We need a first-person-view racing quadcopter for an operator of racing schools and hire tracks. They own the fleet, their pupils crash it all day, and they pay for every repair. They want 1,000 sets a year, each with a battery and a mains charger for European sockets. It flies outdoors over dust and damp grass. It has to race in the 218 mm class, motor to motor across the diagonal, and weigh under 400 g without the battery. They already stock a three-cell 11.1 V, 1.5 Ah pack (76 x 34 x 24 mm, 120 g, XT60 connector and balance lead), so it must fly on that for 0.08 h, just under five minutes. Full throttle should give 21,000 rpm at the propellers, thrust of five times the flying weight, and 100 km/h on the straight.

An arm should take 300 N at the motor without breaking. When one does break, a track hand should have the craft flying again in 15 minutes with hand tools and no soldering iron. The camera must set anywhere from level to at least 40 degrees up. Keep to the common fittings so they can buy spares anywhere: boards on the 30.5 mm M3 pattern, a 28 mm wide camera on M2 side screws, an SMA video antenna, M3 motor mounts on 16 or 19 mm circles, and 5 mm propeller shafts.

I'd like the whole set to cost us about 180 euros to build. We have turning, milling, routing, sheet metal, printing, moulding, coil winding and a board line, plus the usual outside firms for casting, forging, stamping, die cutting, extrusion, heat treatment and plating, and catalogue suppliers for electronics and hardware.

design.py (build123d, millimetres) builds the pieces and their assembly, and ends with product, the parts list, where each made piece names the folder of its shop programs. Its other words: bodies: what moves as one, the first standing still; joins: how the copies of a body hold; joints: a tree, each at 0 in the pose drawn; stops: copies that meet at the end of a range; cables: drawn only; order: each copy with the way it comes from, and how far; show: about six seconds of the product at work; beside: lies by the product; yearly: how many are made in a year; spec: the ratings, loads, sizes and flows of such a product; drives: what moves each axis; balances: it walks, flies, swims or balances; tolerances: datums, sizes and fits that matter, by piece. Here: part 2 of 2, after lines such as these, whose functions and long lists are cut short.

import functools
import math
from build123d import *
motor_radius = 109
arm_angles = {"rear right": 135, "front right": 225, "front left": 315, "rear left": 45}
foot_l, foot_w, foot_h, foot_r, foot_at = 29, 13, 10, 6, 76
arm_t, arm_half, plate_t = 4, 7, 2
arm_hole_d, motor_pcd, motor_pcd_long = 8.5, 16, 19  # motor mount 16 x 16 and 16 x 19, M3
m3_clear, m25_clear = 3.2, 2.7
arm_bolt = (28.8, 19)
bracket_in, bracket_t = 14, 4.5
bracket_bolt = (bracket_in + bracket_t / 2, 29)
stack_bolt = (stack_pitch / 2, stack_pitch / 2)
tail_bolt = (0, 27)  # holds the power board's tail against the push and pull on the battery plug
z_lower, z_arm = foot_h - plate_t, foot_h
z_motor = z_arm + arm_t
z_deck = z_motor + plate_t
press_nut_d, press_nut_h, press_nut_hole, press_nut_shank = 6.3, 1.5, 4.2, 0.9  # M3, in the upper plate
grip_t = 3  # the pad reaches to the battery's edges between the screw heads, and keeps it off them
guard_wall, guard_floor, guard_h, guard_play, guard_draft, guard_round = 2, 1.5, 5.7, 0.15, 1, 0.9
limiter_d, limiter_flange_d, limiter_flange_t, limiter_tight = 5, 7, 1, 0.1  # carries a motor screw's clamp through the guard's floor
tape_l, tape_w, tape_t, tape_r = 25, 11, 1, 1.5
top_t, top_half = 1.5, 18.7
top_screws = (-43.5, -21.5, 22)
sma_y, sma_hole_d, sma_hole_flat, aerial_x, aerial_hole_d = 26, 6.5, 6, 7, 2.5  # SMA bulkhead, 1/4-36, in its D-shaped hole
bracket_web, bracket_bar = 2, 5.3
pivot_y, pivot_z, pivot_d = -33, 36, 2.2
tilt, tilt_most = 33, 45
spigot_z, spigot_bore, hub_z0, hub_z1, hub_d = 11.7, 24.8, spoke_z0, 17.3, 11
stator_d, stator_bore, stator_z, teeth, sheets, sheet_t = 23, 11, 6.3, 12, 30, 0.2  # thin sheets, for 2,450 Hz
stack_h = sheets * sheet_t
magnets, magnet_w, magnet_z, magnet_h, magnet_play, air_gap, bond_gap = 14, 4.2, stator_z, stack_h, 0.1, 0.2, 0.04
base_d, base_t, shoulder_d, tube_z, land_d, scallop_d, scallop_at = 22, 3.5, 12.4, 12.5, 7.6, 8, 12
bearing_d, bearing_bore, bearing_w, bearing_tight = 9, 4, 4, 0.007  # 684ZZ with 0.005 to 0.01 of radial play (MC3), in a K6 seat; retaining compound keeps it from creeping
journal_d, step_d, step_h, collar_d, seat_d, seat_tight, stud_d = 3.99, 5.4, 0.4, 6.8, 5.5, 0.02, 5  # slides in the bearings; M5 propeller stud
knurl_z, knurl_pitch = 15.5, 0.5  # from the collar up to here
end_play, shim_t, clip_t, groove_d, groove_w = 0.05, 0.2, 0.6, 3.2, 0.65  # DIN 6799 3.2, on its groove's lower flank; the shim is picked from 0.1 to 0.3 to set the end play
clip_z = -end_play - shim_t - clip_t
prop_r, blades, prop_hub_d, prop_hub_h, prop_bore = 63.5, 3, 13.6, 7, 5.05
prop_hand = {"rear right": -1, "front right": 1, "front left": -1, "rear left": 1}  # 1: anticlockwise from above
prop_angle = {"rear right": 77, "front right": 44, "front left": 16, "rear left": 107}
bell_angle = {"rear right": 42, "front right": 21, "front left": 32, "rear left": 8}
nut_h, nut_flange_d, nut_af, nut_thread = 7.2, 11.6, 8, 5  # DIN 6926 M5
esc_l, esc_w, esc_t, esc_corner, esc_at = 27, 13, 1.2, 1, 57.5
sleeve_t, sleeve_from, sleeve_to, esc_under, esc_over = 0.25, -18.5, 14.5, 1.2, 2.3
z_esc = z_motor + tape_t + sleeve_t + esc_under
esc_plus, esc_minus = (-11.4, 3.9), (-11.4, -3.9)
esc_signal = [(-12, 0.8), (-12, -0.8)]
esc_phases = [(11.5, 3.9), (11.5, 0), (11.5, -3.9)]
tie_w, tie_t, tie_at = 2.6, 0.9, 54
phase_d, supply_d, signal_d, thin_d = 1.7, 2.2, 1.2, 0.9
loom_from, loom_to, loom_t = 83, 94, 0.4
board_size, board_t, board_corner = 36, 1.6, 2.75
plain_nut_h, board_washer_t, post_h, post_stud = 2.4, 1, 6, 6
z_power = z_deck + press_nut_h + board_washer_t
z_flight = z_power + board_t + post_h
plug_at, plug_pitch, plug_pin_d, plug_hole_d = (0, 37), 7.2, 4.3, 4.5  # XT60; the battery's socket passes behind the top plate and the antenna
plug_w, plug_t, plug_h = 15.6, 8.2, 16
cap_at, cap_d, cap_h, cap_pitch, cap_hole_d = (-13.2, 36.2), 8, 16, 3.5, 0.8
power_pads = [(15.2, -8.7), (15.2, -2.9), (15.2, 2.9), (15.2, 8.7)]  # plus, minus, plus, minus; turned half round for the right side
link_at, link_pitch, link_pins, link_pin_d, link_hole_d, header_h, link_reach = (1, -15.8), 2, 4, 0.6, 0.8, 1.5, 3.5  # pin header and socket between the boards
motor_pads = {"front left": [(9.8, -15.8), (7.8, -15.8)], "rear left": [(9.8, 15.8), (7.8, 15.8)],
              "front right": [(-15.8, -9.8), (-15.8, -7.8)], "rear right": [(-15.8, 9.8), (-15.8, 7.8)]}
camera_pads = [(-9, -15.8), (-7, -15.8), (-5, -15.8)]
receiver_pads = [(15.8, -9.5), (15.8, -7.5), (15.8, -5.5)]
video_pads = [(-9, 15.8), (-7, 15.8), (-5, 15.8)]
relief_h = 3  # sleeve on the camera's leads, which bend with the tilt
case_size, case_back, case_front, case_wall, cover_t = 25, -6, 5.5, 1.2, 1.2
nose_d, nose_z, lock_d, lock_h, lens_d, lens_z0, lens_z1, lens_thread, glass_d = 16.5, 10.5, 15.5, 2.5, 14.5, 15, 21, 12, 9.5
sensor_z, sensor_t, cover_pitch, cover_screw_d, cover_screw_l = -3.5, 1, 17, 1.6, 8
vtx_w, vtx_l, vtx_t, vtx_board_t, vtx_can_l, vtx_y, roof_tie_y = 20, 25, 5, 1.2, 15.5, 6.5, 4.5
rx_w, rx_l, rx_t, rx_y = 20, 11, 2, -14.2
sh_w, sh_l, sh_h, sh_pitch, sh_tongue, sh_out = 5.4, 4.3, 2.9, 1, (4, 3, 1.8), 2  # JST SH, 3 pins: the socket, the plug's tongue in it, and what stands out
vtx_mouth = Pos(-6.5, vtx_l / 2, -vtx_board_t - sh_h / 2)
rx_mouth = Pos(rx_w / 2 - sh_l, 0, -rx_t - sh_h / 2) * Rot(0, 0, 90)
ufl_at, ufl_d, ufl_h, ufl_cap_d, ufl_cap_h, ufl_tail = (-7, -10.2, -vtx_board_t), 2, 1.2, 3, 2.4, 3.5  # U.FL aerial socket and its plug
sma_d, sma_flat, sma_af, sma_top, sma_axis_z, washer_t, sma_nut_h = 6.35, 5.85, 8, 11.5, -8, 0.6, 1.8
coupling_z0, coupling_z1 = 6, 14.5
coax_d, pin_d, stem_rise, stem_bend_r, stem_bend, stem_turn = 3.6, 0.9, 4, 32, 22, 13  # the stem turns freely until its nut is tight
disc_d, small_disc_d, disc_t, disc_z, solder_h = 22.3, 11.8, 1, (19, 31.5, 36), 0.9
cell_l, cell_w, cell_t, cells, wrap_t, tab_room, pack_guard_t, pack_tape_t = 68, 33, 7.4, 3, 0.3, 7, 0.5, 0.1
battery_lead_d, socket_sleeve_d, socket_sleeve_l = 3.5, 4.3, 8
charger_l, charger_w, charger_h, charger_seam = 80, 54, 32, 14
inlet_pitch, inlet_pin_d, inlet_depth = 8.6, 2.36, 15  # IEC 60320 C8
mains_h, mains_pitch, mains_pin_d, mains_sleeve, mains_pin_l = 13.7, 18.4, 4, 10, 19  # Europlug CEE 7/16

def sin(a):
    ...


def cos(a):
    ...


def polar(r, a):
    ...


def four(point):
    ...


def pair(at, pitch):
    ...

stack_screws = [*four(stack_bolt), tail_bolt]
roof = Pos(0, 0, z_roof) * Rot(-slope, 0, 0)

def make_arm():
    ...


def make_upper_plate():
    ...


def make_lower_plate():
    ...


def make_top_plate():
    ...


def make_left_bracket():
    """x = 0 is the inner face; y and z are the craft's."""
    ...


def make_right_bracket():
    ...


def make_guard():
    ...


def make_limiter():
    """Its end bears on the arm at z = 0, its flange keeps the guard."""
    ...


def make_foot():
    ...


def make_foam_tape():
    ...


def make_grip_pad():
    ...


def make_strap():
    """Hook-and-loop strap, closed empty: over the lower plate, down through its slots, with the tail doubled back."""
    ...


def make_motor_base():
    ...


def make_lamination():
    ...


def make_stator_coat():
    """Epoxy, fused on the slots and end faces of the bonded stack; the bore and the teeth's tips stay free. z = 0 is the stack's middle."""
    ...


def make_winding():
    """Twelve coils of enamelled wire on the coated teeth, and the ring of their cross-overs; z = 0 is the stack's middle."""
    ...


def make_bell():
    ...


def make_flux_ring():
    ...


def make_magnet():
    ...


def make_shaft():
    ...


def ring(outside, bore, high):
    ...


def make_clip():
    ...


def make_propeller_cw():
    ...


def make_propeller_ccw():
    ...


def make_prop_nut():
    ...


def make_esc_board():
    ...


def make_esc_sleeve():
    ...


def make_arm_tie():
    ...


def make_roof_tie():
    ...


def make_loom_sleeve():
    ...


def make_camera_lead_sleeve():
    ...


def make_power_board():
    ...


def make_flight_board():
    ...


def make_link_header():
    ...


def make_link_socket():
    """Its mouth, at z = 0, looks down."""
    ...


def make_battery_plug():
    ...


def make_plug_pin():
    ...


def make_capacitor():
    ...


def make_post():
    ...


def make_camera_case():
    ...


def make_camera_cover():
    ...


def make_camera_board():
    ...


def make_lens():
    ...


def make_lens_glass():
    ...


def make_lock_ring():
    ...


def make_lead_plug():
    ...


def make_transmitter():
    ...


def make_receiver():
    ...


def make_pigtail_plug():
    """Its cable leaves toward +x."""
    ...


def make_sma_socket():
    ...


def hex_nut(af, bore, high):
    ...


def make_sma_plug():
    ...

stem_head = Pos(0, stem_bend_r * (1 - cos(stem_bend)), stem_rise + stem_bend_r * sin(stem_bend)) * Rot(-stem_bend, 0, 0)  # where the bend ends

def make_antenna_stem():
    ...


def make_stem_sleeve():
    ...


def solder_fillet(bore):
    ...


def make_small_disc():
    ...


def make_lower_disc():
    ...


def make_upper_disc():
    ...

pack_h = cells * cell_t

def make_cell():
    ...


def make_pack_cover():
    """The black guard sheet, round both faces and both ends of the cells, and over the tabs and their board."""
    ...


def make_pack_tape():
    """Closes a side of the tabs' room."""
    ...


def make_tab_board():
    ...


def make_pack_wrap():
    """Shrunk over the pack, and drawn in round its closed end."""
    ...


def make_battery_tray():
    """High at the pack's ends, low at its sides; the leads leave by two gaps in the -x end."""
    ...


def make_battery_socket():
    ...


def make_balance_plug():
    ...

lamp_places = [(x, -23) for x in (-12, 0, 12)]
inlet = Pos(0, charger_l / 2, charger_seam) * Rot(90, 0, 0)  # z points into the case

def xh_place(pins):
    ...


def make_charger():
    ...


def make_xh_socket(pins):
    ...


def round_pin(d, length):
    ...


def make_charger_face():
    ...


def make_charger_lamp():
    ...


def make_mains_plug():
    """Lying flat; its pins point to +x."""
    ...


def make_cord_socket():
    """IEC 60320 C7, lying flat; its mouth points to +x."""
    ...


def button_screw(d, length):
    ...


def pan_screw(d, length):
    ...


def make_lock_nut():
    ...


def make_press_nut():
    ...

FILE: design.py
# ======== Places
flip = Rot(180, 0, 0)
arms = [Rot(0, 0, a) for a in arm_angles.values()]
motors = [arm * Pos(motor_radius, 0, z_motor) for arm in arms]
motor_bolts = [place * Pos(*polar(motor_pcd / 2, a), -arm_t) for place in motors for a in (45, 135, 225, 315)]
axes = {name: (*polar(motor_radius, a), z_motor) for name, a in arm_angles.items()}
rotors = [Pos(axes[name]) * Rot(0, 0, bell_angle[name]) for name in axes]
props = {name: Pos(axes[name]) * Pos(0, 0, hub_z1) * Rot(0, 0, prop_angle[name]) for name in axes}
escs = [arm * Pos(esc_at, 0, z_esc) for arm in arms]
camera = Pos(0, pivot_y, pivot_z) * Rot(90 - tilt, 0, 0)
sma = roof * Pos(0, sma_y, 0)
antenna = sma * Pos(0, 0, coupling_z1) * Rot(0, 0, -stem_turn)
receiver, transmitter = roof * Pos(0, rx_y, -tape_t), roof * Pos(0, vtx_y, -tape_t)
lead_plugs, pigtail_plug = [transmitter * vtx_mouth, receiver * rx_mouth], transmitter * Pos(ufl_at)
power, flight = Pos(0, 0, z_power), Pos(0, 0, z_flight)
pack = Pos(186, -71.5, wrap_t + pack_guard_t) * Rot(0, 0, 37)
lead_socket = Pos(91, -149, plug_t / 2) * Rot(0, 0, -62) * Rot(90, 0, 0) * Rot(0, 0, 180)
balance_plug = Pos(106.5, -114, 2) * Rot(0, 0, -46) * Rot(90, 0, 0)
charger = Pos(1, -201, 0) * Rot(0, 0, 45)
mains_plug = Pos(-7, -117, 0) * Rot(0, 0, 140)
cord_socket = Pos(-38, -136, 9) * Rot(0, 0, 160) * Rot(90, 0, 0) * Pos(0, 0, -5)
cord_waist = Pos(33, -160, 0) * Rot(0, 0, 45)

if __name__ == "__main__":
    arm, guard, foot, tape = make_arm(), make_guard(), make_foot(), make_foam_tape()
    base, lamination, winding, bell, flux_ring, magnet, shaft, clip = make_motor_base(), make_lamination(), make_winding(), make_bell(), make_flux_ring(), make_magnet(), make_shaft(), make_clip()
    outer_ring, inner_ring, shim = ring(bearing_d, 5.8, bearing_w), ring(5.6, bearing_bore, bearing_w), ring(5.6, bearing_bore + 0.05, shim_t)
    prop_nut, nut_insert = make_prop_nut(), ring(6.4, stud_d, 1.9)
    esc, esc_sleeve, arm_tie, loom_sleeve = make_esc_board(), make_esc_sleeve(), make_arm_tie(), make_loom_sleeve()
    motor_screw, arm_screw, stack_screw, roof_screw, bracket_screw = button_screw(3, 10), button_screw(3, 14), button_screw(3, 16), button_screw(2.5, 5), button_screw(2.5, 12)
    camera_screw, cover_screw, lock_nut, press_nut, post = pan_screw(2, 6), pan_screw(cover_screw_d, cover_screw_l), make_lock_nut(), make_press_nut(), make_post()
    limiter, stator_coat, board_washer, lead_plug, plain_nut = make_limiter(), make_stator_coat(), ring(7, m3_clear, board_washer_t), make_lead_plug(), hex_nut(5.5, 3, plain_nut_h)
    plug_pin, cell, pack_tape, lamp, socket_sleeve = make_plug_pin(), make_cell(), make_pack_tape(), make_charger_lamp(), ring(socket_sleeve_d, battery_lead_d, socket_sleeve_l)
    inlet_pin, mains_pin, stem_solder = round_pin(inlet_pin_d, inlet_depth - 1), round_pin(mains_pin_d, mains_pin_l - mains_sleeve), solder_fillet(coax_d)
    assembly = Compound(children=[
        Pos(0, 0, z_lower) * make_lower_plate(),  # Lower plate-1
        Pos(0, 0, z_motor) * make_upper_plate(),  # Upper plate-1
        *[place * Pos(0, 0, z_arm + arm_t / 2) * Rot(180 * (k % 2), 0, 0) * arm for k, place in enumerate(arms)],  # Arm
        *[Pos(*p, z_deck) * arm_screw for p in four(arm_bolt)],  # Arm screw
        *[Pos(*p, z_lower) * flip * lock_nut for p in four(arm_bolt)],  # Arm nut
        Pos(0, 0, 0) * make_strap(),  # Battery strap-1
        Pos(0, 0, z_lower - grip_t) * make_grip_pad(),  # Grip pad-1
        *[place * Pos(foot_at, 0, 0) * foot for place in arms],  # Foot
        *[place * Pos(0, 0, -arm_t - guard_floor) * guard for place in motors],  # Arm guard
        *[place * limiter for place in motor_bolts],  # Compression limiter
        *[place * Pos(0, 0, -guard_floor - limiter_flange_t) * flip * motor_screw for place in motor_bolts],  # Motor screw, thread lock
        *[place * base for place in motors],  # Motor base
        *[place * Pos(0, 0, stator_z + k * sheet_t) * lamination for place in motors for k in range(sheets)],  # Stator lamination
        *[place * Pos(0, 0, stator_z + stack_h / 2) * stator_coat for place in motors],  # Stator insulation
        *[place * Pos(0, 0, stator_z + stack_h / 2) * winding for place in motors],  # Motor winding
        *[place * Pos(0, 0, z) * outer_ring for place in motors for z in (0, tube_z - bearing_w)],  # Bearing outer ring
        *[place * Pos(0, 0, z) * inner_ring for place in motors for z in (0, tube_z - bearing_w)],  # Bearing inner ring
        *[place * shaft for place in rotors],  # Motor shaft
        *[place * bell for place in rotors],  # Motor bell
        *[place * flux_ring for place in rotors],  # Flux ring
        *[place * Rot(0, 0, k * 360 / magnets) * Pos(0, 0, magnet_z) * magnet for place in rotors for k in range(magnets)],  # Magnet
        *[place * Pos(0, 0, clip_z + clip_t) * shim for place in motors],  # Shim
        *[place * Pos(0, 0, clip_z) * clip for place in motors],  # Shaft clip
        *[props[name] * make_propeller_cw() for name in props if prop_hand[name] < 0],  # Propeller CW
        *[props[name] * make_propeller_ccw() for name in props if prop_hand[name] > 0],  # Propeller CCW
        *[place * Pos(0, 0, prop_hub_h) * prop_nut for place in props.values()],  # Prop lock nut
        *[place * Pos(0, 0, prop_hub_h + nut_thread) * nut_insert for place in props.values()],  # Nut insert
        *[place * Pos(esc_at, 0, z_motor) * tape for place in arms],  # Foam tape
        *[place * esc for place in escs],  # Speed controller
        *[place * esc_sleeve for place in escs],  # Controller sleeve
        *[place * Pos(tie_at, 0, 0) * arm_tie for place in arms],  # Arm cable tie
        *[place * Pos(loom_from, 0, z_motor) * loom_sleeve for place in arms],  # Lead sleeve
        *[Pos(*p, z_lower) * flip * stack_screw for p in stack_screws],  # Stack screw
        Pos(*tail_bolt, z_arm) * ring(7, m3_clear, arm_t),  # Plate spacer-1
        *[Pos(*p, z_deck) * press_nut for p in stack_screws],  # Press nut
        *[Pos(*p, z_deck + press_nut_h) * board_washer for p in stack_screws],  # Board washer
        *[Pos(*p, z_flight + board_t) * plain_nut for p in four(stack_bolt)],  # Stack nut
        Pos(*tail_bolt, z_power + board_t) * plain_nut,  # Nylon nut-1
        *[Pos(*p, z_power + board_t) * post for p in four(stack_bolt)],  # Nylon post
        power * make_power_board(),  # Power board-1
        power * Pos(*plug_at, board_t) * make_battery_plug(),  # Battery plug-1
        *[power * Pos(*p, board_t) * plug_pin for p in pair(plug_at, plug_pitch)],  # Plug contact
        power * Pos(*cap_at, board_t) * make_capacitor(),  # Capacitor-1
        power * Pos(*link_at, board_t) * make_link_header(),  # Link header-1
        power * Pos(*link_at, board_t + header_h) * make_link_socket(),  # Link socket-1
        flight * make_flight_board(),  # Flight controller-1
        flight * Pos(*camera_pads[1], board_t) * make_camera_lead_sleeve(),  # Camera lead sleeve-1
        Pos(bracket_in, 0, 0) * make_left_bracket(),  # Left bracket-1
        Pos(-bracket_in, 0, 0) * make_right_bracket(),  # Right bracket-1
        *[Pos(*p, z_lower) * flip * bracket_screw for p in four(bracket_bolt)],  # Bracket screw, thread lock
        roof * make_top_plate(),  # Top plate-1
        *[roof * Pos(side * bracket_bolt[0], y, top_t) * roof_screw for side in (1, -1) for y in top_screws],  # Top screw, thread lock
        camera * make_camera_case(),  # Camera case-1
        camera * Pos(0, 0, case_back - cover_t) * make_camera_cover(),  # Camera cover-1
        *[camera * Pos(*p, case_back - cover_t) * flip * cover_screw for p in four((cover_pitch / 2, cover_pitch / 2))],  # Cover screw
        camera * Pos(0, 0, sensor_z) * make_camera_board(),  # Camera board-1
        camera * make_lens(),  # Lens barrel-1
        camera * make_lens_glass(),  # Lens glass-1
        camera * Pos(0, 0, nose_z) * make_lock_ring(),  # Lens lock ring-1
        *[camera * Rot(0, side * 90, 0) * Pos(0, 0, bracket_in + bracket_web) * camera_screw for side in (1, -1)],  # Camera screw
        receiver * tape,  # Foam tape-5
        transmitter * Rot(0, 0, 90) * tape,  # Foam tape-6
        transmitter * make_transmitter(),  # Video transmitter-1
        receiver * make_receiver(),  # Receiver-1
        *[place * lead_plug for place in lead_plugs],  # Lead plug
        pigtail_plug * make_pigtail_plug(),  # Pigtail plug-1
        roof * Pos(0, roof_tie_y, 0) * Rot(0, 0, 90) * make_roof_tie(),  # Top cable tie-1
        sma * make_sma_socket(),  # Antenna socket-1
        sma * Pos(0, 0, top_t) * ring(10.2, sma_hole_d, washer_t),  # Socket washer-1
        sma * Pos(0, 0, top_t + washer_t) * hex_nut(sma_af, sma_d, sma_nut_h),  # Socket nut-1
        sma * Pos(0, 0, coupling_z0) * make_sma_plug(),  # Antenna plug-1
        antenna * make_antenna_stem(),  # Antenna stem-1
        antenna * make_stem_sleeve(),  # Stem sleeve-1
        antenna * stem_head * Pos(0, 0, disc_z[0]) * make_small_disc(),  # Small antenna disc-1
        antenna * stem_head * Pos(0, 0, disc_z[1]) * make_lower_disc(),  # Lower antenna disc-1
        antenna * stem_head * Pos(0, 0, disc_z[2]) * make_upper_disc(),  # Upper antenna disc-1
        *[antenna * stem_head * Pos(0, 0, z) * turn * stem_solder for z, turn in ((disc_z[0] + disc_t, Rot()), (disc_z[1], flip))],  # Stem solder
        antenna * stem_head * Pos(0, 0, disc_z[2] + disc_t) * solder_fillet(pin_d),  # Pin solder-1
        *[pack * Pos(0, 0, k * cell_t) * cell for k in range(cells)],  # Battery cell
        pack * make_pack_cover(),  # Battery cover-1
        pack * Pos(-cell_l / 2 - 3.4, 0, pack_h / 2 - 1) * make_tab_board(),  # Battery tab board-1
        *[pack * Pos(0, side * (cell_w + pack_tape_t) / 2, 0) * pack_tape for side in (1, -1)],  # Battery tape
        pack * Pos(0, 0, pack_h / 2) * make_pack_wrap(),  # Battery wrap-1
        Pos(178, 10, 0) * Rot(0, 0, 37) * make_battery_tray(),  # Battery tray-1
        lead_socket * make_battery_socket(),  # Battery socket-1
        lead_socket * Pos(plug_pitch / 2, 0, -socket_sleeve_l) * socket_sleeve,  # Plus sleeve-1
        lead_socket * Pos(-plug_pitch / 2, 0, -socket_sleeve_l) * socket_sleeve,  # Minus sleeve-1
        balance_plug * make_balance_plug(),  # Balance plug-1
        charger * make_charger(),  # Charger-1
        charger * Pos(0, 0, charger_h - 0.6) * make_charger_face(),  # Charger face-1
        *[charger * Pos(*p, charger_h - 0.6) * lamp for p in lamp_places],  # Charger lamp
        charger * xh_place(3) * make_xh_socket(3),  # Two-cell socket-1
        charger * xh_place(4) * make_xh_socket(4),  # Three-cell socket-1
        *[charger * inlet * Pos(*p, inlet_depth) * flip * inlet_pin for p in pair((0, 0), inlet_pitch)],  # Inlet pin
        mains_plug * make_mains_plug(),  # Mains plug-1
        *[mains_plug * Plane.YZ.location * Pos(*p, mains_sleeve) * mains_pin for p in pair((0, mains_h / 2), mains_pitch)],  # Mains pin
        cord_socket * make_cord_socket(),  # Cord socket-1
    ])


def copies(name, first=1, count=1):
    return [f"{name}-{k}" for k in range(first, first + count)]


def thread(male, d, pitch, start, end):
    return {"male": male, "d": d, "pitch": pitch, "from": start, "to": end}


def made(folder, material, finish):
    return {"folder": folder, "material": material, "finish": finish}


def bought(name, material, finish, grams, *threads):
    return {"bought": name, "material": material, "finish": finish, "grams": grams, **({"threads": threads} if threads else {})}


carbon = ("carbon fibre laminate", "#2a2b2d plastic")
camera_unit = "FPV camera 700 TVL 5 V 0.5 W, 28 mm, with M12 lens"
pack_unit = "lithium polymer battery 3S 11.1 V 1.5 Ah 40C with XT60 and balance lead"
charger_unit = "balance charger B3 for 2 and 3 cells, 800 mA"
xt60_unit = "XT60 female socket 60 A"
mains_unit = "Europlug of the charger's cord"
nut_unit = "flanged nylon-insert nut DIN 6926 M5"
stem_unit = "RG402 coaxial stem with SMA plug and sleeve"
socket_unit = "SMA right-angle bulkhead socket on a 50 mm pigtail, with washer and nut"
sma_pitch = 0.706
pieces = {
    "Lower plate": made("lower_plate", *carbon),
    "Upper plate": made("upper_plate", *carbon),
    "Top plate": made("top_plate", *carbon),
    "Arm": made("arm", *carbon),
    "Left bracket": made("left_bracket", "aluminium 7075-T6", "aluminium"),
    "Right bracket": made("right_bracket", "aluminium 7075-T6", "aluminium"),
    "Arm guard": made("arm_guard", "TPU", "#d62f48 plastic"),
    "Battery tray": made("battery_tray", "TPU", "#d62f48 plastic"),
    "Foot": made("foot", "foam", "black foam"),
    "Foam tape": made("foam_tape", "foam", "black foam"),
    "Grip pad": made("grip_pad", "rubber EPDM", "black rubber"),
    "Motor base": made("motor_base", "aluminium 7075-T6", "black anodised aluminium"),
    "Stator lamination": made("lamination", "electrical steel M270-35A", "steel"),
    "Motor shaft": made("motor_shaft", "case-hardening steel 16MnCr5", "nickel"),
    "Motor bell": made("motor_bell", "aluminium 6061-T6", "#85878c anodised aluminium"),  # does not crack round a press fit in the wet
    "Flux ring": made("flux_ring", "mild steel S235", "#6c6e74 paint"),
    "Propeller CW": made("propeller_cw", "PC", "#f05a42 plastic"),
    "Propeller CCW": made("propeller_ccw", "PC", "#f05a42 plastic"),
    "Speed controller": made("speed_controller", "FR4", "black plastic"),
    "Power board": made("power_board", "FR4", "#1f8a4c plastic"),
    "Flight controller": made("flight_controller", "FR4", "black plastic"),
    "Small antenna disc": made("small_disc", "FR4", "black plastic"),
    "Lower antenna disc": made("lower_disc", "FR4", "black plastic"),
    "Upper antenna disc": made("upper_disc", "FR4", "black plastic"),
    "Motor winding": bought("enamelled copper wire 0.55 mm, winding of a brushless motor 2306 2400 KV 11.1 V 30 A", "copper", "copper", 4),
    "Stator insulation": bought("insulating epoxy resin, class F", "resin", "#1c2a22 plastic", 0.3),
    "Magnet": bought("arc magnet N52H 4.2 x 6 x 1.1", "neodymium", "nickel", 0.21),
    "Bearing outer ring": {"bought": "BEARING 684"},
    "Bearing inner ring": {"bought": "BEARING 684"},
    "Shim": bought("shim washer 4 x 5.6 x 0.2", "stainless steel 304", "stainless steel", 0.02),
    "Shaft clip": {"bought": "DIN6799 3.2"},
    "Prop lock nut": bought(nut_unit, "steel", "blackened steel", 2, thread(False, stud_d, 0.8, [0, 0, 0], [0, 0, nut_thread])),
    "Nut insert": bought(nut_unit, "PA6", "#dfe2d8 plastic", 0.03),
    "Motor screw, thread lock": {"bought": "ISO7380 M3x10", "finish": "blackened steel"},
    "Compression limiter": bought("flanged compression limiter for M3, 3.2 x 5 x 1.5", "aluminium", "black anodised aluminium", 0.13),
    "Arm screw": {"bought": "ISO7380 M3x14", "finish": "blackened steel"},
    "Stack screw": {"bought": "ISO7380 M3x16", "finish": "blackened steel"},
    "Bracket screw, thread lock": {"bought": "ISO7380 M2.5x12", "finish": "blackened steel"},
    "Top screw, thread lock": {"bought": "ISO7380 M2.5x5", "finish": "blackened steel"},
    "Camera screw": {"bought": "ISO7045 M2x6", "finish": "blackened steel"},
    "Arm nut": {"bought": "ISO10511 M3"},
    "Stack nut": {"bought": "ISO4032 M3"},  # runs free on the post's nylon stud
    "Press nut": {"bought": "CLINCH M3"},  # the broaching kind, for laminates
    "Board washer": bought("nylon washer 3.2 x 7 x 1", "PA6", "#d9d6c6 plastic", 0.03),
    "Nylon nut": bought("nylon hexagon nut M3", "PA6", "#d9d6c6 plastic", 0.05, thread(False, 3, 0.5, [0, 0, 0], [0, 0, plain_nut_h])),
    "Nylon post": bought("nylon standoff M3 x 6 + 6", "PA6", "#d9d6c6 plastic", 0.2, thread(False, 3, 0.5, [0, 0, 0], [0, 0, post_h - 1.2]), thread(True, 3, 0.5, [0, 0, post_h], [0, 0, post_h + post_stud])),
    "Plate spacer": bought("nylon spacer 3.2 x 7 x 4", "PA6", "black plastic", 0.14),
    "Battery strap": bought("hook-and-loop strap 16 x 200", "fabric", "black fabric", 3),
    "Controller sleeve": bought("clear heat-shrink sleeve 12 mm", "PVC", "clear", 0.4),
    "Lead sleeve": bought("heat-shrink sleeve 5 mm", "rubber", "black rubber", 0.1),
    "Camera lead sleeve": bought("adhesive-lined heat-shrink sleeve 4 mm", "rubber", "black rubber", 0.03),
    "Arm cable tie": bought("cable tie 2.5 x 100", "PA6", "black plastic", 0.2),
    "Top cable tie": bought("cable tie 2.5 x 100", "PA6", "black plastic", 0.25),
    "Battery plug": bought("XT60 male plug 60 A", "PA6", "#f2b01e plastic", 1.3),
    "Plug contact": bought("XT60 male plug 60 A", "brass", "gold", 1.3),
    "Capacitor": bought("electrolytic capacitor 470uF 25V low ESR 8 x 16", "aluminium", "black plastic", 1.3),
    "Link header": bought("pin header 1 x 4, 2 mm pitch, 2 A", "PA6", "black plastic", 0.1),
    "Link socket": bought("pin socket 1 x 4, 2 mm pitch, 2 A", "PA6", "black plastic", 0.15),
    "Camera case": bought(camera_unit, "ABS", "black plastic", 5.5, *[thread(False, 2, 0.4, [side * bracket_in, 0, 0], [side * (bracket_in - 5), 0, 0]) for side in (1, -1)],
                          *[thread(False, cover_screw_d, 0.35, [*p, sensor_z + sensor_t], [*p, 2.5]) for p in four((cover_pitch / 2, cover_pitch / 2))],
                          thread(False, lens_thread, 0.5, [0, 0, 0], [0, 0, nose_z])),
    "Cover screw": bought(camera_unit, "steel", "blackened steel", 0.14, thread(True, cover_screw_d, 0.35, [0, 0, 0], [0, 0, -cover_screw_l])),
    "Camera cover": bought(camera_unit, "ABS", "black plastic", 0.8),
    "Camera board": bought(camera_unit, "FR4", "#1d4f9c plastic", 2),
    "Lens barrel": bought(camera_unit, "aluminium", "black plastic", 3.4, thread(True, lens_thread, 0.5, [0, 0, 2], [0, 0, lens_z0])),
    "Lens glass": bought(camera_unit, "glass", "#0c1018 plastic", 0.5),
    "Lens lock ring": bought(camera_unit, "aluminium", "black plastic", 0.5, thread(False, lens_thread, 0.5, [0, 0, 0], [0, 0, lock_h])),
    "Video transmitter": bought("video transmitter 5.8 GHz 25/200/400 mW, 7 to 24 V 3 W", "FR4", "nickel", 6),
    "Receiver": bought("radio receiver 2.4 GHz 6 channels, 5 V 0.2 W", "FR4", "black plastic", 1.8),
    "Lead plug": bought("JST SH plug, 3 pins", "PA6", "white plastic", 0.04),
    "Pigtail plug": bought("U.FL plug of the pigtail", "brass", "gold", 0.06),
    "Antenna socket": bought(socket_unit, "brass", "gold", 4, thread(True, sma_d, sma_pitch, [0, 0, 0], [0, 0, sma_top])),
    "Socket washer": bought(socket_unit, "brass", "gold", 0.25),
    "Socket nut": bought(socket_unit, "brass", "gold", 0.35, thread(False, sma_d, sma_pitch, [0, 0, 0], [0, 0, sma_nut_h])),
    "Antenna plug": bought(stem_unit, "brass", "gold", 2.1, thread(False, sma_d, sma_pitch, [0, 0, 0], [0, 0, sma_top - coupling_z0])),
    "Antenna stem": bought(stem_unit, "copper", "tin", 2.3),
    "Stem sleeve": bought(stem_unit, "rubber", "black rubber", 0.3),
    "Stem solder": bought("solder preform ring SAC305", "tin", "tin", 0.05),
    "Pin solder": bought("small solder preform ring SAC305", "tin", "tin", 0.02),
    "Battery cell": bought(pack_unit, "aluminium", "aluminium", 36),
    "Battery cover": bought(pack_unit, "PVC", "black plastic", 4),
    "Battery tab board": bought(pack_unit, "FR4", "#c9a23a plastic", 2),
    "Battery tape": bought(pack_unit, "PET", "white plastic", 0.05),
    "Battery wrap": bought(pack_unit, "PVC", "clear", 2),
    "Battery socket": bought(xt60_unit, "PA6", "#f2b01e plastic", 3.5),
    "Plus sleeve": bought(xt60_unit, "rubber", "#d8321e rubber", 0.05),
    "Minus sleeve": bought(xt60_unit, "rubber", "black rubber", 0.05),
    "Balance plug": bought("JST XH plug, 4 pins", "PA6", "white plastic", 0.4),
    "Charger": bought(charger_unit, "ABS", "black plastic", 75),
    "Charger face": bought(charger_unit, "PET", "#c5cbd8 plastic", 1),
    "Charger lamp": bought(charger_unit, "PC", "#3a3d44 plastic", 0.2),
    "Two-cell socket": bought(charger_unit, "PA6", "white plastic", 0.3),
    "Three-cell socket": bought(charger_unit, "PA6", "white plastic", 0.4),
    "Inlet pin": bought(charger_unit, "brass", "nickel", 0.5),
    "Mains plug": bought(mains_unit, "PVC", "black plastic", 10),
    "Mains pin": bought(mains_unit, "brass", "nickel", 1),
    "Cord socket": bought("C7 connector of the charger's cord", "PVC", "black plastic", 6),
}


# ======== Wiring
phase_pitch = phase_d + 0.1


def at(place, *point):
    return tuple((place * Pos(*point)).position)


def lead(d, finish, points, start=None, end=None, first="frame"):
    """A cable on a smooth line through its points; start and end are its headings there."""
    points = [Vector(p) for p in points]
    chords = [b - a for a, b in zip(points, points[1:])]
    ways = [a.normalized() * b.length + b.normalized() * a.length for a, b in zip(chords, chords[1:])]
    ways = [Vector(start) if start else chords[0], *ways, Vector(end) if end else chords[-1]]
    return {"d": d, "finish": finish, "through": [[first if k == 0 else "frame", list(p), list(w.normalized())] for k, (p, w) in enumerate(zip(points, ways))]}


def way(place, *direction):
    return tuple(Vector(at(place, *direction)) - place.position)


def on_esc(place, pad, d):
    """From a controller's pad to the mouth of its sleeve."""
    return [at(place, x, pad[1], esc_t + d / 2) for x in (pad[0], (pad[0] + sleeve_from) / 2, sleeve_from - 0.5)]


red, black, white, yellow = "#d8321e rubber", "black rubber", "white rubber", "#e8c21e rubber"
cables = []
z_loom = z_motor + loom_t + 0.1 + phase_d / 2
for arm_place in arms:  # three phase leads, 20 AWG
    for k, (x, y) in enumerate(esc_phases):
        z, side = z_esc + esc_t + phase_d / 2, (1 - k) * phase_pitch
        route = [(esc_at + x, y, z), (esc_at + sleeve_to, y, z), ((esc_at + sleeve_to + loom_from) / 2, (y + side) / 2, (z + z_loom) / 2), (loom_from, side, z_loom), (loom_from + 3, side, z_loom),
                 (loom_to - 2, side, z_loom), (loom_to, side, z_loom), (motor_radius - 8.4, side, z_motor + stator_z - 1.6)]
        cables.append(lead(phase_d, black, [at(arm_place, *p) for p in route], end=way(arm_place, 1, 0, 1)))
supply_routes = [  # 18 AWG: left controller, its pad, colour, way, pad of the power board
    ("front left", esc_plus, red, [(24, -18.9, 20.4), (19.8, -13.7, 21.7)], 0),
    ("front left", esc_minus, black, [(21.5, -19.9, 17.4), (19.7, -8.9, 21.1)], 1),
    ("rear left", esc_plus, red, [(22, 18.9, 17.8), (19.6, 7, 21.2)], 2),
    ("rear left", esc_minus, black, [(26.6, 18.8, 20), (21.9, 12.7, 22.2)], 3)]
esc_of = dict(zip(arm_angles, escs))
for name, pad, colour, route, k in supply_routes:
    route = [*on_esc(esc_of[name], pad, supply_d), *route, at(power, *power_pads[k], board_t + supply_d / 2)]
    for side in (1, -1):
        cables.append(lead(supply_d, colour, [(side * x, side * y, z) for x, y, z in route]))
signal_routes = {  # throttle and its ground, 28 AWG
    "front left": [[(21.1, -26.4, 23.6), (20, -36.8, 26.1), (17, -41.1, 20), (9.9, -33.3, 17.3), (9.9, -24.1, 19.1), (9.8, -18, 22)],
                   [(20, -27.8, 23.3), (19.4, -35.6, 25.2), (18, -40.8, 19), (7.3, -34.4, 16.9), (7.7, -24.1, 18.7), (7.8, -18, 22)]],
    "rear left": [[(22.3, 26, 21.4), (17.3, 28.9, 29), (11.5, 26.8, 32.3), (9.8, 19, 31.8)], [(23.3, 24.9, 21.5), (17.8, 29.5, 30.1), (9.8, 28.4, 32.1), (7.8, 19, 31.8)]],
    "front right": [[(-23.5, -21, 21.6), (-21.7, -14, 23.8), (-19.4, -11.3, 24.1)], [(-24.6, -20, 21.9), (-22.8, -12, 24), (-19.4, -8.9, 24.1)]],
    "rear right": [[(-23.7, 21.8, 18.7), (-20.2, 17.1, 23.9), (-18.7, 13.3, 24.4)], [(-24.6, 20.1, 21.9), (-22.8, 11.9, 23.8), (-19.4, 8.8, 24.1)]]}
for name, routes in signal_routes.items():
    for route, pad, hole, colour in zip(routes, esc_signal, motor_pads[name], (white, black)):
        cables.append(lead(signal_d, colour, [*on_esc(esc_of[name], pad, signal_d), *route, at(flight, *hole, board_t * (name == "rear left"))]))
slack_r = 3.8

loop_r, loop_y, loop_z, drop_r = (6.5, 5.1, 3.7), -11.4, 34.2, 3.4  # the camera's leads lie in a half turn, as slack for the tilt
for k, colour in enumerate((red, black, yellow)):  # camera, video transmitter and receiver: supply, ground, signal
    x = 1.25 * (k - 1)
    pad_x, pad_y = camera_pads[k]
    loop = [(pad_x + loop_r[k] * (1 + cos(a)), loop_y + loop_r[k] * sin(a), loop_z) for a in range(0, 181, 45)]
    relief = [*[(pad_x, pad_y + drop_r * (1 - sin(a)), loop_z - drop_r * (1 - cos(a))) for a in (10, 45, 80)], *[at(flight, pad_x, pad_y, board_t + z) for z in (relief_h - 0.5, 0)]]
    cables.append(lead(thin_d, colour, [at(camera, -x, 7, case_back - cover_t - 1.5), *loop, *relief], way(camera, 0, 0, -1), first="camera"))
    # The roof's leads are plugged, and 50 to 55 mm long, so that it lifts 30 mm with them on
    pad_x, pad_y = video_pads[k]
    start = at(lead_plugs[0], sh_pitch * (k - 1), sh_out, 0)
    turns = [(pad_y + 3 * slack_r + slack_r * cos(a), 26 - slack_r * sin(a)) for a in range(0, 181, 45)] + [(pad_y + slack_r + slack_r * cos(a), 30.8 + slack_r * sin(a)) for a in range(0, 181, 45)]
    loop = [(start[0], 26.5, 37.3), (pad_x, 30.7, 32), *[(pad_x, y, z) for y, z in turns]]
    cables.append(lead(thin_d, colour, [start, *loop, at(flight, pad_x, pad_y, board_t)], way(roof, 0, 1, 0), (0, 0, -1)))
    pad_x, pad_y = receiver_pads[k]
    turn = [(13 + slack_r * sin(a), slack_r * (cos(a) - 1)) for a in range(0, 181, 45)]
    loop = [at(lead_plugs[1], sh_pitch * (k - 1), y, z) for y, z in ((sh_out, 0), (10.5, 0), *turn, (10.5, -2 * slack_r))]
    cables.append(lead(thin_d, (white, red, black)[k], [*loop, (9.5, pad_y - 0.3, 37), (12.3, pad_y, 36.7), (pad_x, pad_y, 33), at(flight, pad_x, pad_y, board_t)], (-1, 0, 0), (0, 0, -1)))
pigtail = [at(roof, *p) for p in ((4, -3.7, -4.8), (9.5, 0.5, -7.8), (9.5, 6.5, -8.2), (5.5, 11, -8.2), (1, 15.2, -8))]
cables.append(lead(1.13, "grey rubber", [at(pigtail_plug, ufl_tail, 0, 0.8 - ufl_cap_h), *pigtail, at(sma, 0, -6, sma_axis_z)], (1, 0, 0), way(roof, 0, 1, 0)))
aerial = [at(roof, *p) for p in ((12.3, -6, -2.6), (12.4, 4.5, -3.5), (12, 14, -4.6), (9, 21.5, -5.2), (aerial_x, sma_y - 0.2, -1), (aerial_x, sma_y + 0.2, 3))]
cables.append(lead(1.1, "#b9bbb8 rubber", [at(receiver, rx_w / 2, 2.5, -rx_t / 2), *aerial, (8.5, 36, 62), (9, 49, 75.5), (9, 62, 87.5)], way(roof, 1, 1, 0)))
# Battery leads, 14 AWG, 110 mm: from under the frame they take 97 mm to the upright plug at bends of three diameters, and 8 more to plug in.
for colour, side, z, route in ((red, 1, 5, [(153.5, -123.5, 22.5), (140, -136.5, 34), (120.5, -140, 20.5)]), (black, -1, 13, [(158.5, -129.5, 30), (144, -141.5, 33.5), (124, -145.5, 21)])):
    ends = [at(lead_socket, side * plug_pitch / 2, 0, back) for back in (-socket_sleeve_l - 1, -socket_sleeve_l, 0)]
    cables.append(lead(battery_lead_d, colour, [at(pack, -cell_l / 2 - tab_room, -13, z), *route, *ends], way(pack, -1, -0.8, 0.5), way(lead_socket, 0, 0, 1)))
for k, colour in enumerate((red, black, black, black)):  # balance lead
    x = 2.5 * (k - 1.5)
    cables.append(lead(1.5, colour, [at(pack, -cell_l / 2 - tab_room, 12.5 + 0.7 * x, 10), (128 - 0.5 * x, -95 + 0.5 * x, 6), at(balance_plug, -x, 0, 0)], way(pack, -1, 0, 0), way(balance_plug, 0, 0, 1)))
hank = [(-10, 15, 2.4), (-6.5, 0, 2.2), (-9, -16, 2.2), (-13, -32, 2.2), (-8, -50, 2.2), (8, -58, 2.2), (24, -51, 2.2), (26, -35, 2.2), (14, -19, 2.2), (4.5, -4, 2.2), (6, 10, 2.2), (10.3, 23, 2.2),
        (18.7, 30.7, 2.2), (30, 30, 2.2), (36.8, 21, 2.2), (34.8, 10.5, 2.6), (26, 3.8, 4), (13.5, 0.3, 6), (1, -8, 6.6), (-6, -22, 6), (-7.5, -35, 4.4), (-1, -47.5, 2.2), (9, -50.5, 2.2), (18, -44.5, 2.2), (19, -34, 2.2), (14, -26, 2.2), (8, -19.5, 2.2), (0, -7, 2.2), (-0.5, 8, 2.6)]
cables.append(lead(3.8, black, [at(cord_socket, -37, 0, 5), *[at(cord_waist, *p) for p in hank], at(mains_plug, -34, 0, mains_h / 2)], way(cord_socket, -1, 0, 0), way(mains_plug, 1, 0, 0)))
cables.append(lead(1.2, black, [at(cord_waist, x, -7, z) for x, z in ((-10.3, 0.7), (-9, 5.5), (-3, 9.1), (4, 9.1), (8, 5.5), (8.6, 0.7))]))  # twist tie round the hank

# ======== Bodies, joins and order
bodies = {"frame": [], "camera": ["Camera case-1", "Camera cover-1", "Camera board-1", "Lens barrel-1", "Lens glass-1", "Lens lock ring-1", *copies("Cover screw", 1, 4), *copies("Camera screw", 1, 2)]}
prop_of = {"rear right": "Propeller CW-1", "front left": "Propeller CW-2", "front right": "Propeller CCW-1", "rear left": "Propeller CCW-2"}
joins, joints, drives, build_motors, fit_motors, fit_escs, fit_props = [], [], [], [], [], [], []
above, below = [0, 0, 1], [0, 0, -1]


def put(what, origin=above, travel=30):
    return {"put": [what] if isinstance(what, str) else what, "from": list(origin), "travel": travel}


def group(name, first, *steps):
    return {"group": name, "steps": [{"put": [first]}, *steps]}


for k, name in enumerate(arm_angles):
    n, outward = k + 1, way(arms[k], 1, 0, 0)
    stack, poles = copies("Stator lamination", k * sheets + 1, sheets), copies("Magnet", k * magnets + 1, magnets)
    outer, inner = copies("Bearing outer ring", 2 * k + 1, 2), copies("Bearing inner ring", 2 * k + 1, 2)
    base_n, shaft_n, bell_n, ring_n, coat_n, winding_n = (f"{piece}-{n}" for piece in ("Motor base", "Motor shaft", "Motor bell", "Flux ring", "Stator insulation", "Motor winding"))
    limiters = copies("Compression limiter", 4 * k + 1, 4)
    bodies[f"{name} rotor"] = [shaft_n, bell_n, ring_n, *poles, *inner, f"Shim-{n}", f"Shaft clip-{n}", prop_of[name], f"Prop lock nut-{n}", f"Nut insert-{n}"]
    joints.append({"name": f"{name} rotor", "type": "hinge", "on": "frame", "moves": f"{name} rotor", "at": list(axes[name]), "axis": above})
    # 2400 rpm/V is 0.004 N m/A: 15 A lasting, 20 A and 21,000 rpm at full throttle, and 30 A, the controller's rating, for the moment that a rotor takes to spin up
    drives.append({"joint": f"{name} rotor", "by": [winding_n, ring_n], "rated": 0.06, "peak": 0.12, "speed": 126000, "brake": False})
    # The sheets are stacked on a keyed mandrel and baked together by their varnish; the stack is coated, wound ("tie") and then bonded on the tube.
    # The sleeve is shrunk on by heat ("crimp")
    joins += [*[[ring_k, base_n, "press"] for ring_k in outer], *[[sheet, base_n, "glue"] for sheet in stack], *[[a, b, "glue"] for a, b in zip(stack, stack[1:])],
              [coat_n, stack[0], "glue"], [winding_n, coat_n, "tie"], *[[limiter_k, f"Arm guard-{n}", "press"] for limiter_k in limiters],
              [shaft_n, bell_n, "press"], [ring_n, bell_n, "glue"], *[[pole, ring_n, "glue"] for pole in poles], [f"Shaft clip-{n}", shaft_n, "snap"], [f"Nut insert-{n}", f"Prop lock nut-{n}", "crimp"],
              [f"Foot-{n}", f"Arm-{n}", "glue"], [f"Foam tape-{n}", f"Arm-{n}", "glue"], [f"Controller sleeve-{n}", f"Foam tape-{n}", "glue"],
              [f"Controller sleeve-{n}", f"Speed controller-{n}", "crimp"], [f"Arm cable tie-{n}", f"Arm-{n}", "tie"], [f"Arm cable tie-{n}", f"Controller sleeve-{n}", "tie"]]
    build_motors += [
        # Each rotor is then balanced in two planes to G6.3 (0.05 g mm), with epoxy putty between its magnets; the shop lists no balancing machine, and the putty is not drawn
        group(f"rotor {n}", bell_n, put(shaft_n, below, 40), put(ring_n, below), put(poles, below)),
        group(f"stator {n}", stack[0], *[put(sheet, above, 8) for sheet in stack[1:]], {"put": [coat_n], "in_place": "poured"}, {"put": [winding_n], "in_place": "wound"}),
        group(f"guard {n}", f"Arm guard-{n}", put(limiters, below, 8)),
        group(f"motor {n}", base_n, put([outer[0], inner[0]], below), put([outer[1], inner[1]]), put(f"@stator {n}", above, 15),
              put(f"@rotor {n}"), put(f"Shim-{n}", below), put(f"Shaft clip-{n}", way(arms[k], -1, 0, 0), 15)),
        group(f"controller {n}", f"Speed controller-{n}", put(f"Controller sleeve-{n}", outward, 40)),
        group(f"nut {n}", f"Prop lock nut-{n}", put(f"Nut insert-{n}"))]
    fit_motors += [put(f"@guard {n}", below), put(f"@motor {n}")]
    fit_escs += [put(f"@controller {n}")]
    fit_props += [put(prop_of[name]), put(f"@nut {n}")]
joins += [["Grip pad-1", "Lower plate-1", "glue"], ["Battery strap-1", "Lower plate-1", "tie"], *[[pin, "Power board-1", "solder"] for pin in copies("Plug contact", 1, 2)],
          ["Capacitor-1", "Power board-1", "solder"], ["Lens glass-1", "Lens barrel-1", "glue"], ["Camera lead sleeve-1", "Flight controller-1", "glue"],
          *[[nut, "Upper plate-1", "press"] for nut in copies("Press nut", 1, 5)], ["Link header-1", "Power board-1", "solder"], ["Link socket-1", "Flight controller-1", "solder"],
          *[[pad, held, "glue"] for pad, unit in (("Foam tape-5", "Receiver-1"), ("Foam tape-6", "Video transmitter-1")) for held in ("Top plate-1", unit)],
          ["Lead plug-1", "Video transmitter-1", "press"], ["Lead plug-2", "Receiver-1", "press"], ["Pigtail plug-1", "Video transmitter-1", "press"],
          *[["Top cable tie-1", held, "tie"] for held in ("Top plate-1", "Video transmitter-1")],
          *[[f"{disc} antenna disc-1", "Antenna stem-1", "solder"] for disc in ("Small", "Lower", "Upper")],
          *[[solder, "Antenna stem-1", "solder"] for solder in (*copies("Stem solder", 1, 2), "Pin solder-1")]]
joints.append({"name": "camera tilt", "type": "hinge", "on": "frame", "moves": "camera", "at": [0, pivot_y, pivot_z], "axis": [-1, 0, 0], "range": [-tilt, tilt_most - tilt],
               "holds_by": ["Camera screw-1", "Left bracket-1"]})
roof_up, roof_down, sight, stem_up = way(roof, 0, 0, 1), way(roof, 0, 0, -1), way(camera, 0, 0, 1), way(antenna * stem_head, 0, 0, 1)
back = [-v for v in sight]
# Leads are soldered as their boards go in, and their sleeves are slid on before that, not put from above
# The two lead plugs go in last, with the roof held 30 mm over the cage. The plates and arms lie on the pins of a jig until the stack screws are in.
order = [
    *build_motors,
    group("plug", "Battery plug-1", put(copies("Plug contact", 1, 2), below)),
    group("power", "Power board-1", put("@plug"), put("Capacitor-1"), put("Link header-1")),
    group("flight", "Flight controller-1", put("Link socket-1", below)),
    group("deck", "Upper plate-1", put(copies("Press nut", 1, 5))),
    group("camera", "Camera case-1", put("Camera board-1", back), put("Camera cover-1", back), put(copies("Cover screw", 1, 4), back),
          put("Lens lock ring-1", sight), put("Lens barrel-1", sight), put("Lens glass-1", sight)),
    group("roof", "Top plate-1", put("Antenna socket-1", roof_down), put("Socket washer-1", roof_up), put("Socket nut-1", roof_up), put(copies("Foam tape", 5, 2), roof_down),
          put("Receiver-1", roof_down), put("Video transmitter-1", roof_down), {"put": ["Top cable tie-1"], "in_place": "tied"}, put("Pigtail plug-1", roof_down),
          *[put(plug, way(place, 0, 1, 0)) for plug, place in zip(copies("Lead plug", 1, 2), lead_plugs)]),
    group("cage", "Left bracket-1", put("@camera", [-1, 0, 0]), put("Right bracket-1", [-1, 0, 0]), put("Camera screw-1", [1, 0, 0]), put("Camera screw-2", [-1, 0, 0])),
    group("antenna", "Antenna stem-1", put("Antenna plug-1", roof_down), {"put": ["Stem sleeve-1"], "along": "Antenna stem-1"},
          *[put(part, stem_up) for part in ("Small antenna disc-1", *copies("Stem solder", 1, 2), "Lower antenna disc-1", "Upper antenna disc-1", "Pin solder-1")]),
    group("battery", "Battery cell-1", put("Battery cell-2"), put("Battery cell-3"), put("Battery tab board-1", way(pack, -1, 0, 0)), put("Battery cover-1", way(pack, 0, 1, 0), 40),
          put("Battery tape-1", way(pack, 0, 1, 0)), put("Battery tape-2", way(pack, 0, -1, 0)), put("Battery wrap-1", way(pack, 1, 0, 0), 80)),
    group("charger", "Charger-1", put("Charger face-1"), put(copies("Charger lamp", 1, 3)),
          put(["Two-cell socket-1", "Three-cell socket-1"], way(charger, 0, -1, 0)), put(copies("Inlet pin", 1, 2), way(charger, 0, 1, 0))),
    group("socket", "Battery socket-1", put(["Plus sleeve-1", "Minus sleeve-1"], way(lead_socket, 0, 0, -1))),
    group("mains plug", "Mains plug-1", put(copies("Mains pin", 1, 2), way(mains_plug, 1, 0, 0))),
    {"put": ["Lower plate-1"]}, put("Grip pad-1", below), {"put": ["Battery strap-1"], "in_place": "threaded"},
    put(copies("Arm", 1, 4)), put("Plate spacer-1"), put("@deck"), put(copies("Stack screw", 1, 5), below), put(copies("Arm screw", 1, 4)), put(copies("Arm nut", 1, 4), below),
    *fit_motors, put(copies("Motor screw, thread lock", 1, 16), below), put(copies("Lead sleeve", 1, 4)),
    put(copies("Foam tape", 1, 4)), *fit_escs, {"put": copies("Arm cable tie", 1, 4), "in_place": "tied"},
    put(copies("Board washer", 1, 5)), put("@power"), put("Nylon nut-1"), put(copies("Nylon post", 1, 4)), put("@flight"), put("Camera lead sleeve-1"), put(copies("Stack nut", 1, 4)),
    put("@cage", above, 50), put(copies("Bracket screw, thread lock", 1, 4), below), put("@roof", roof_up), put(copies("Top screw, thread lock", 1, 6), roof_up),
    put("@antenna", roof_up), put(copies("Foot", 1, 4), below), *fit_props,
    put("@battery"), put("@charger", above, 40), put("@socket"), put("@mains plug"), put(["Balance plug-1", "Cord socket-1"]), put("Battery tray-1")]


def spin(turns, **differing):
    """Each rotor turns its own way; differing gives the turns of those that run faster."""
    return {f"{name} rotor": 360 * hand * differing.get(name.replace(" ", "_"), turns) for name, hand in prop_hand.items()}


product = {
    "name": "FPV racing quadcopter",
    "yearly": 1000,
    "balances": True,
    "pieces": pieces,
    "tolerances": {
        "Motor base": {"datums": [[0, 9.5, 0]], "features": [{"at": [0, 0, z], "d": bearing_d - bearing_tight, "size": "H6"} for z in (bearing_w / 2, tube_z - bearing_w / 2)]},
        "Motor bell": {"datums": [[4.5, 0, hub_z1]], "features": [{"at": [0, 0, hub_z0 + 1.5], "d": seat_d, "size": "H6"}]},
        "Motor shaft": {"features": [{"at": [journal_d / 2, 0, tube_z / 2], "size": "h5"}, {"at": [(seat_d + seat_tight) / 2, 0, knurl_z + 0.5], "size": "h5"}]}},
    "bodies": bodies,
    "joins": joins,
    "joints": joints,
    "stops": [{"joint": "camera tilt", "at": end, "between": ["Camera case-1", "Left bracket-1"]} for end in (-tilt, tilt_most - tilt)],
    "drives": drives,
    # Rails: battery 11.1 V (9 to 12.6), 15 A on a flight's average, 60 A lasting and 80 A for seconds at full throttle, through the XT60 and the
    #   shunt to the power board; 5 V 2 A from that board's converter; 3.3 V 0.6 A from the flight controller's regulator; 3.3 V on each speed controller.
    # Motors: each on the 30 A speed controller of its arm, by three 20 AWG leads; the controller on battery volts by an 18 AWG pair from the power
    #   board, and on a throttle pair from the flight controller. It reads the rotor's position from the idle phase and brakes electrically.
    #   Full throttle draws 20 A. The controller senses no current: its firmware ramps the throttle, and it bears 20 A, or 30 A in a spin-up, in the propeller's wash.
    #   Outputs 1 to 4 are rear right, front right, rear left and front left, as the stock mixer has them.
    # Sensors: gyro and accelerometer on the flight controller; battery volts and current by the four-pin header from the power board.
    # USB feeds the flight controller's 3.3 V regulator alone: a diode keeps it from the 5 V rail and the battery's.
    # Camera (5 V, 0.1 A), receiver (5 V, 0.04 A) and video transmitter (battery volts, 0.3 A): three wires each to the flight controller; the video
    #   passes its overlay chip, and leaves the transmitter by the pigtail to the antenna socket. Until the craft is armed the transmitter sends 25 mW and takes 1 W.
    # Stop: the arming switch or the loss of the radio link sets all throttles to zero; pulling the XT60 cuts the drives. As on any racer there is
    #   no fuse and no protection chip in the battery: the flight controller warns of low volts. The boards run stock firmware, which is not part of this design.
    #   Two limits are set in it: the pack's current comes back to 52 A after a few seconds, and a speed controller cuts back once its processor reaches 90 degrees C.
    "cables": cables,
    "order": order,
    "beside": ["Battery tray-1", *copies("Battery cell", 1, cells), "Battery cover-1", "Battery tab board-1", *copies("Battery tape", 1, 2), "Battery wrap-1", "Battery socket-1", "Plus sleeve-1", "Minus sleeve-1",
               "Balance plug-1", "Charger-1", "Charger face-1", *copies("Charger lamp", 1, 3), "Two-cell socket-1", "Three-cell socket-1", *copies("Inlet pin", 1, 2),
               "Mains plug-1", *copies("Mains pin", 1, 2), "Cord socket-1"],
    "show": [{"move": {"camera tilt": -tilt}, "seconds": 0.7}, {"move": {"camera tilt": tilt_most - tilt}, "seconds": 0.8},
             {"move": spin(1), "seconds": 1.2, "steady": True}, {"move": spin(6), "seconds": 2, "steady": True},
             {"move": spin(10, rear_left=12, rear_right=12), "seconds": 1.6, "steady": True}],
    "spec": {"grams": 369, "volts": 11.1, "run_hours": 0.08, "rpm": 21000, "use": "outdoor"},
}
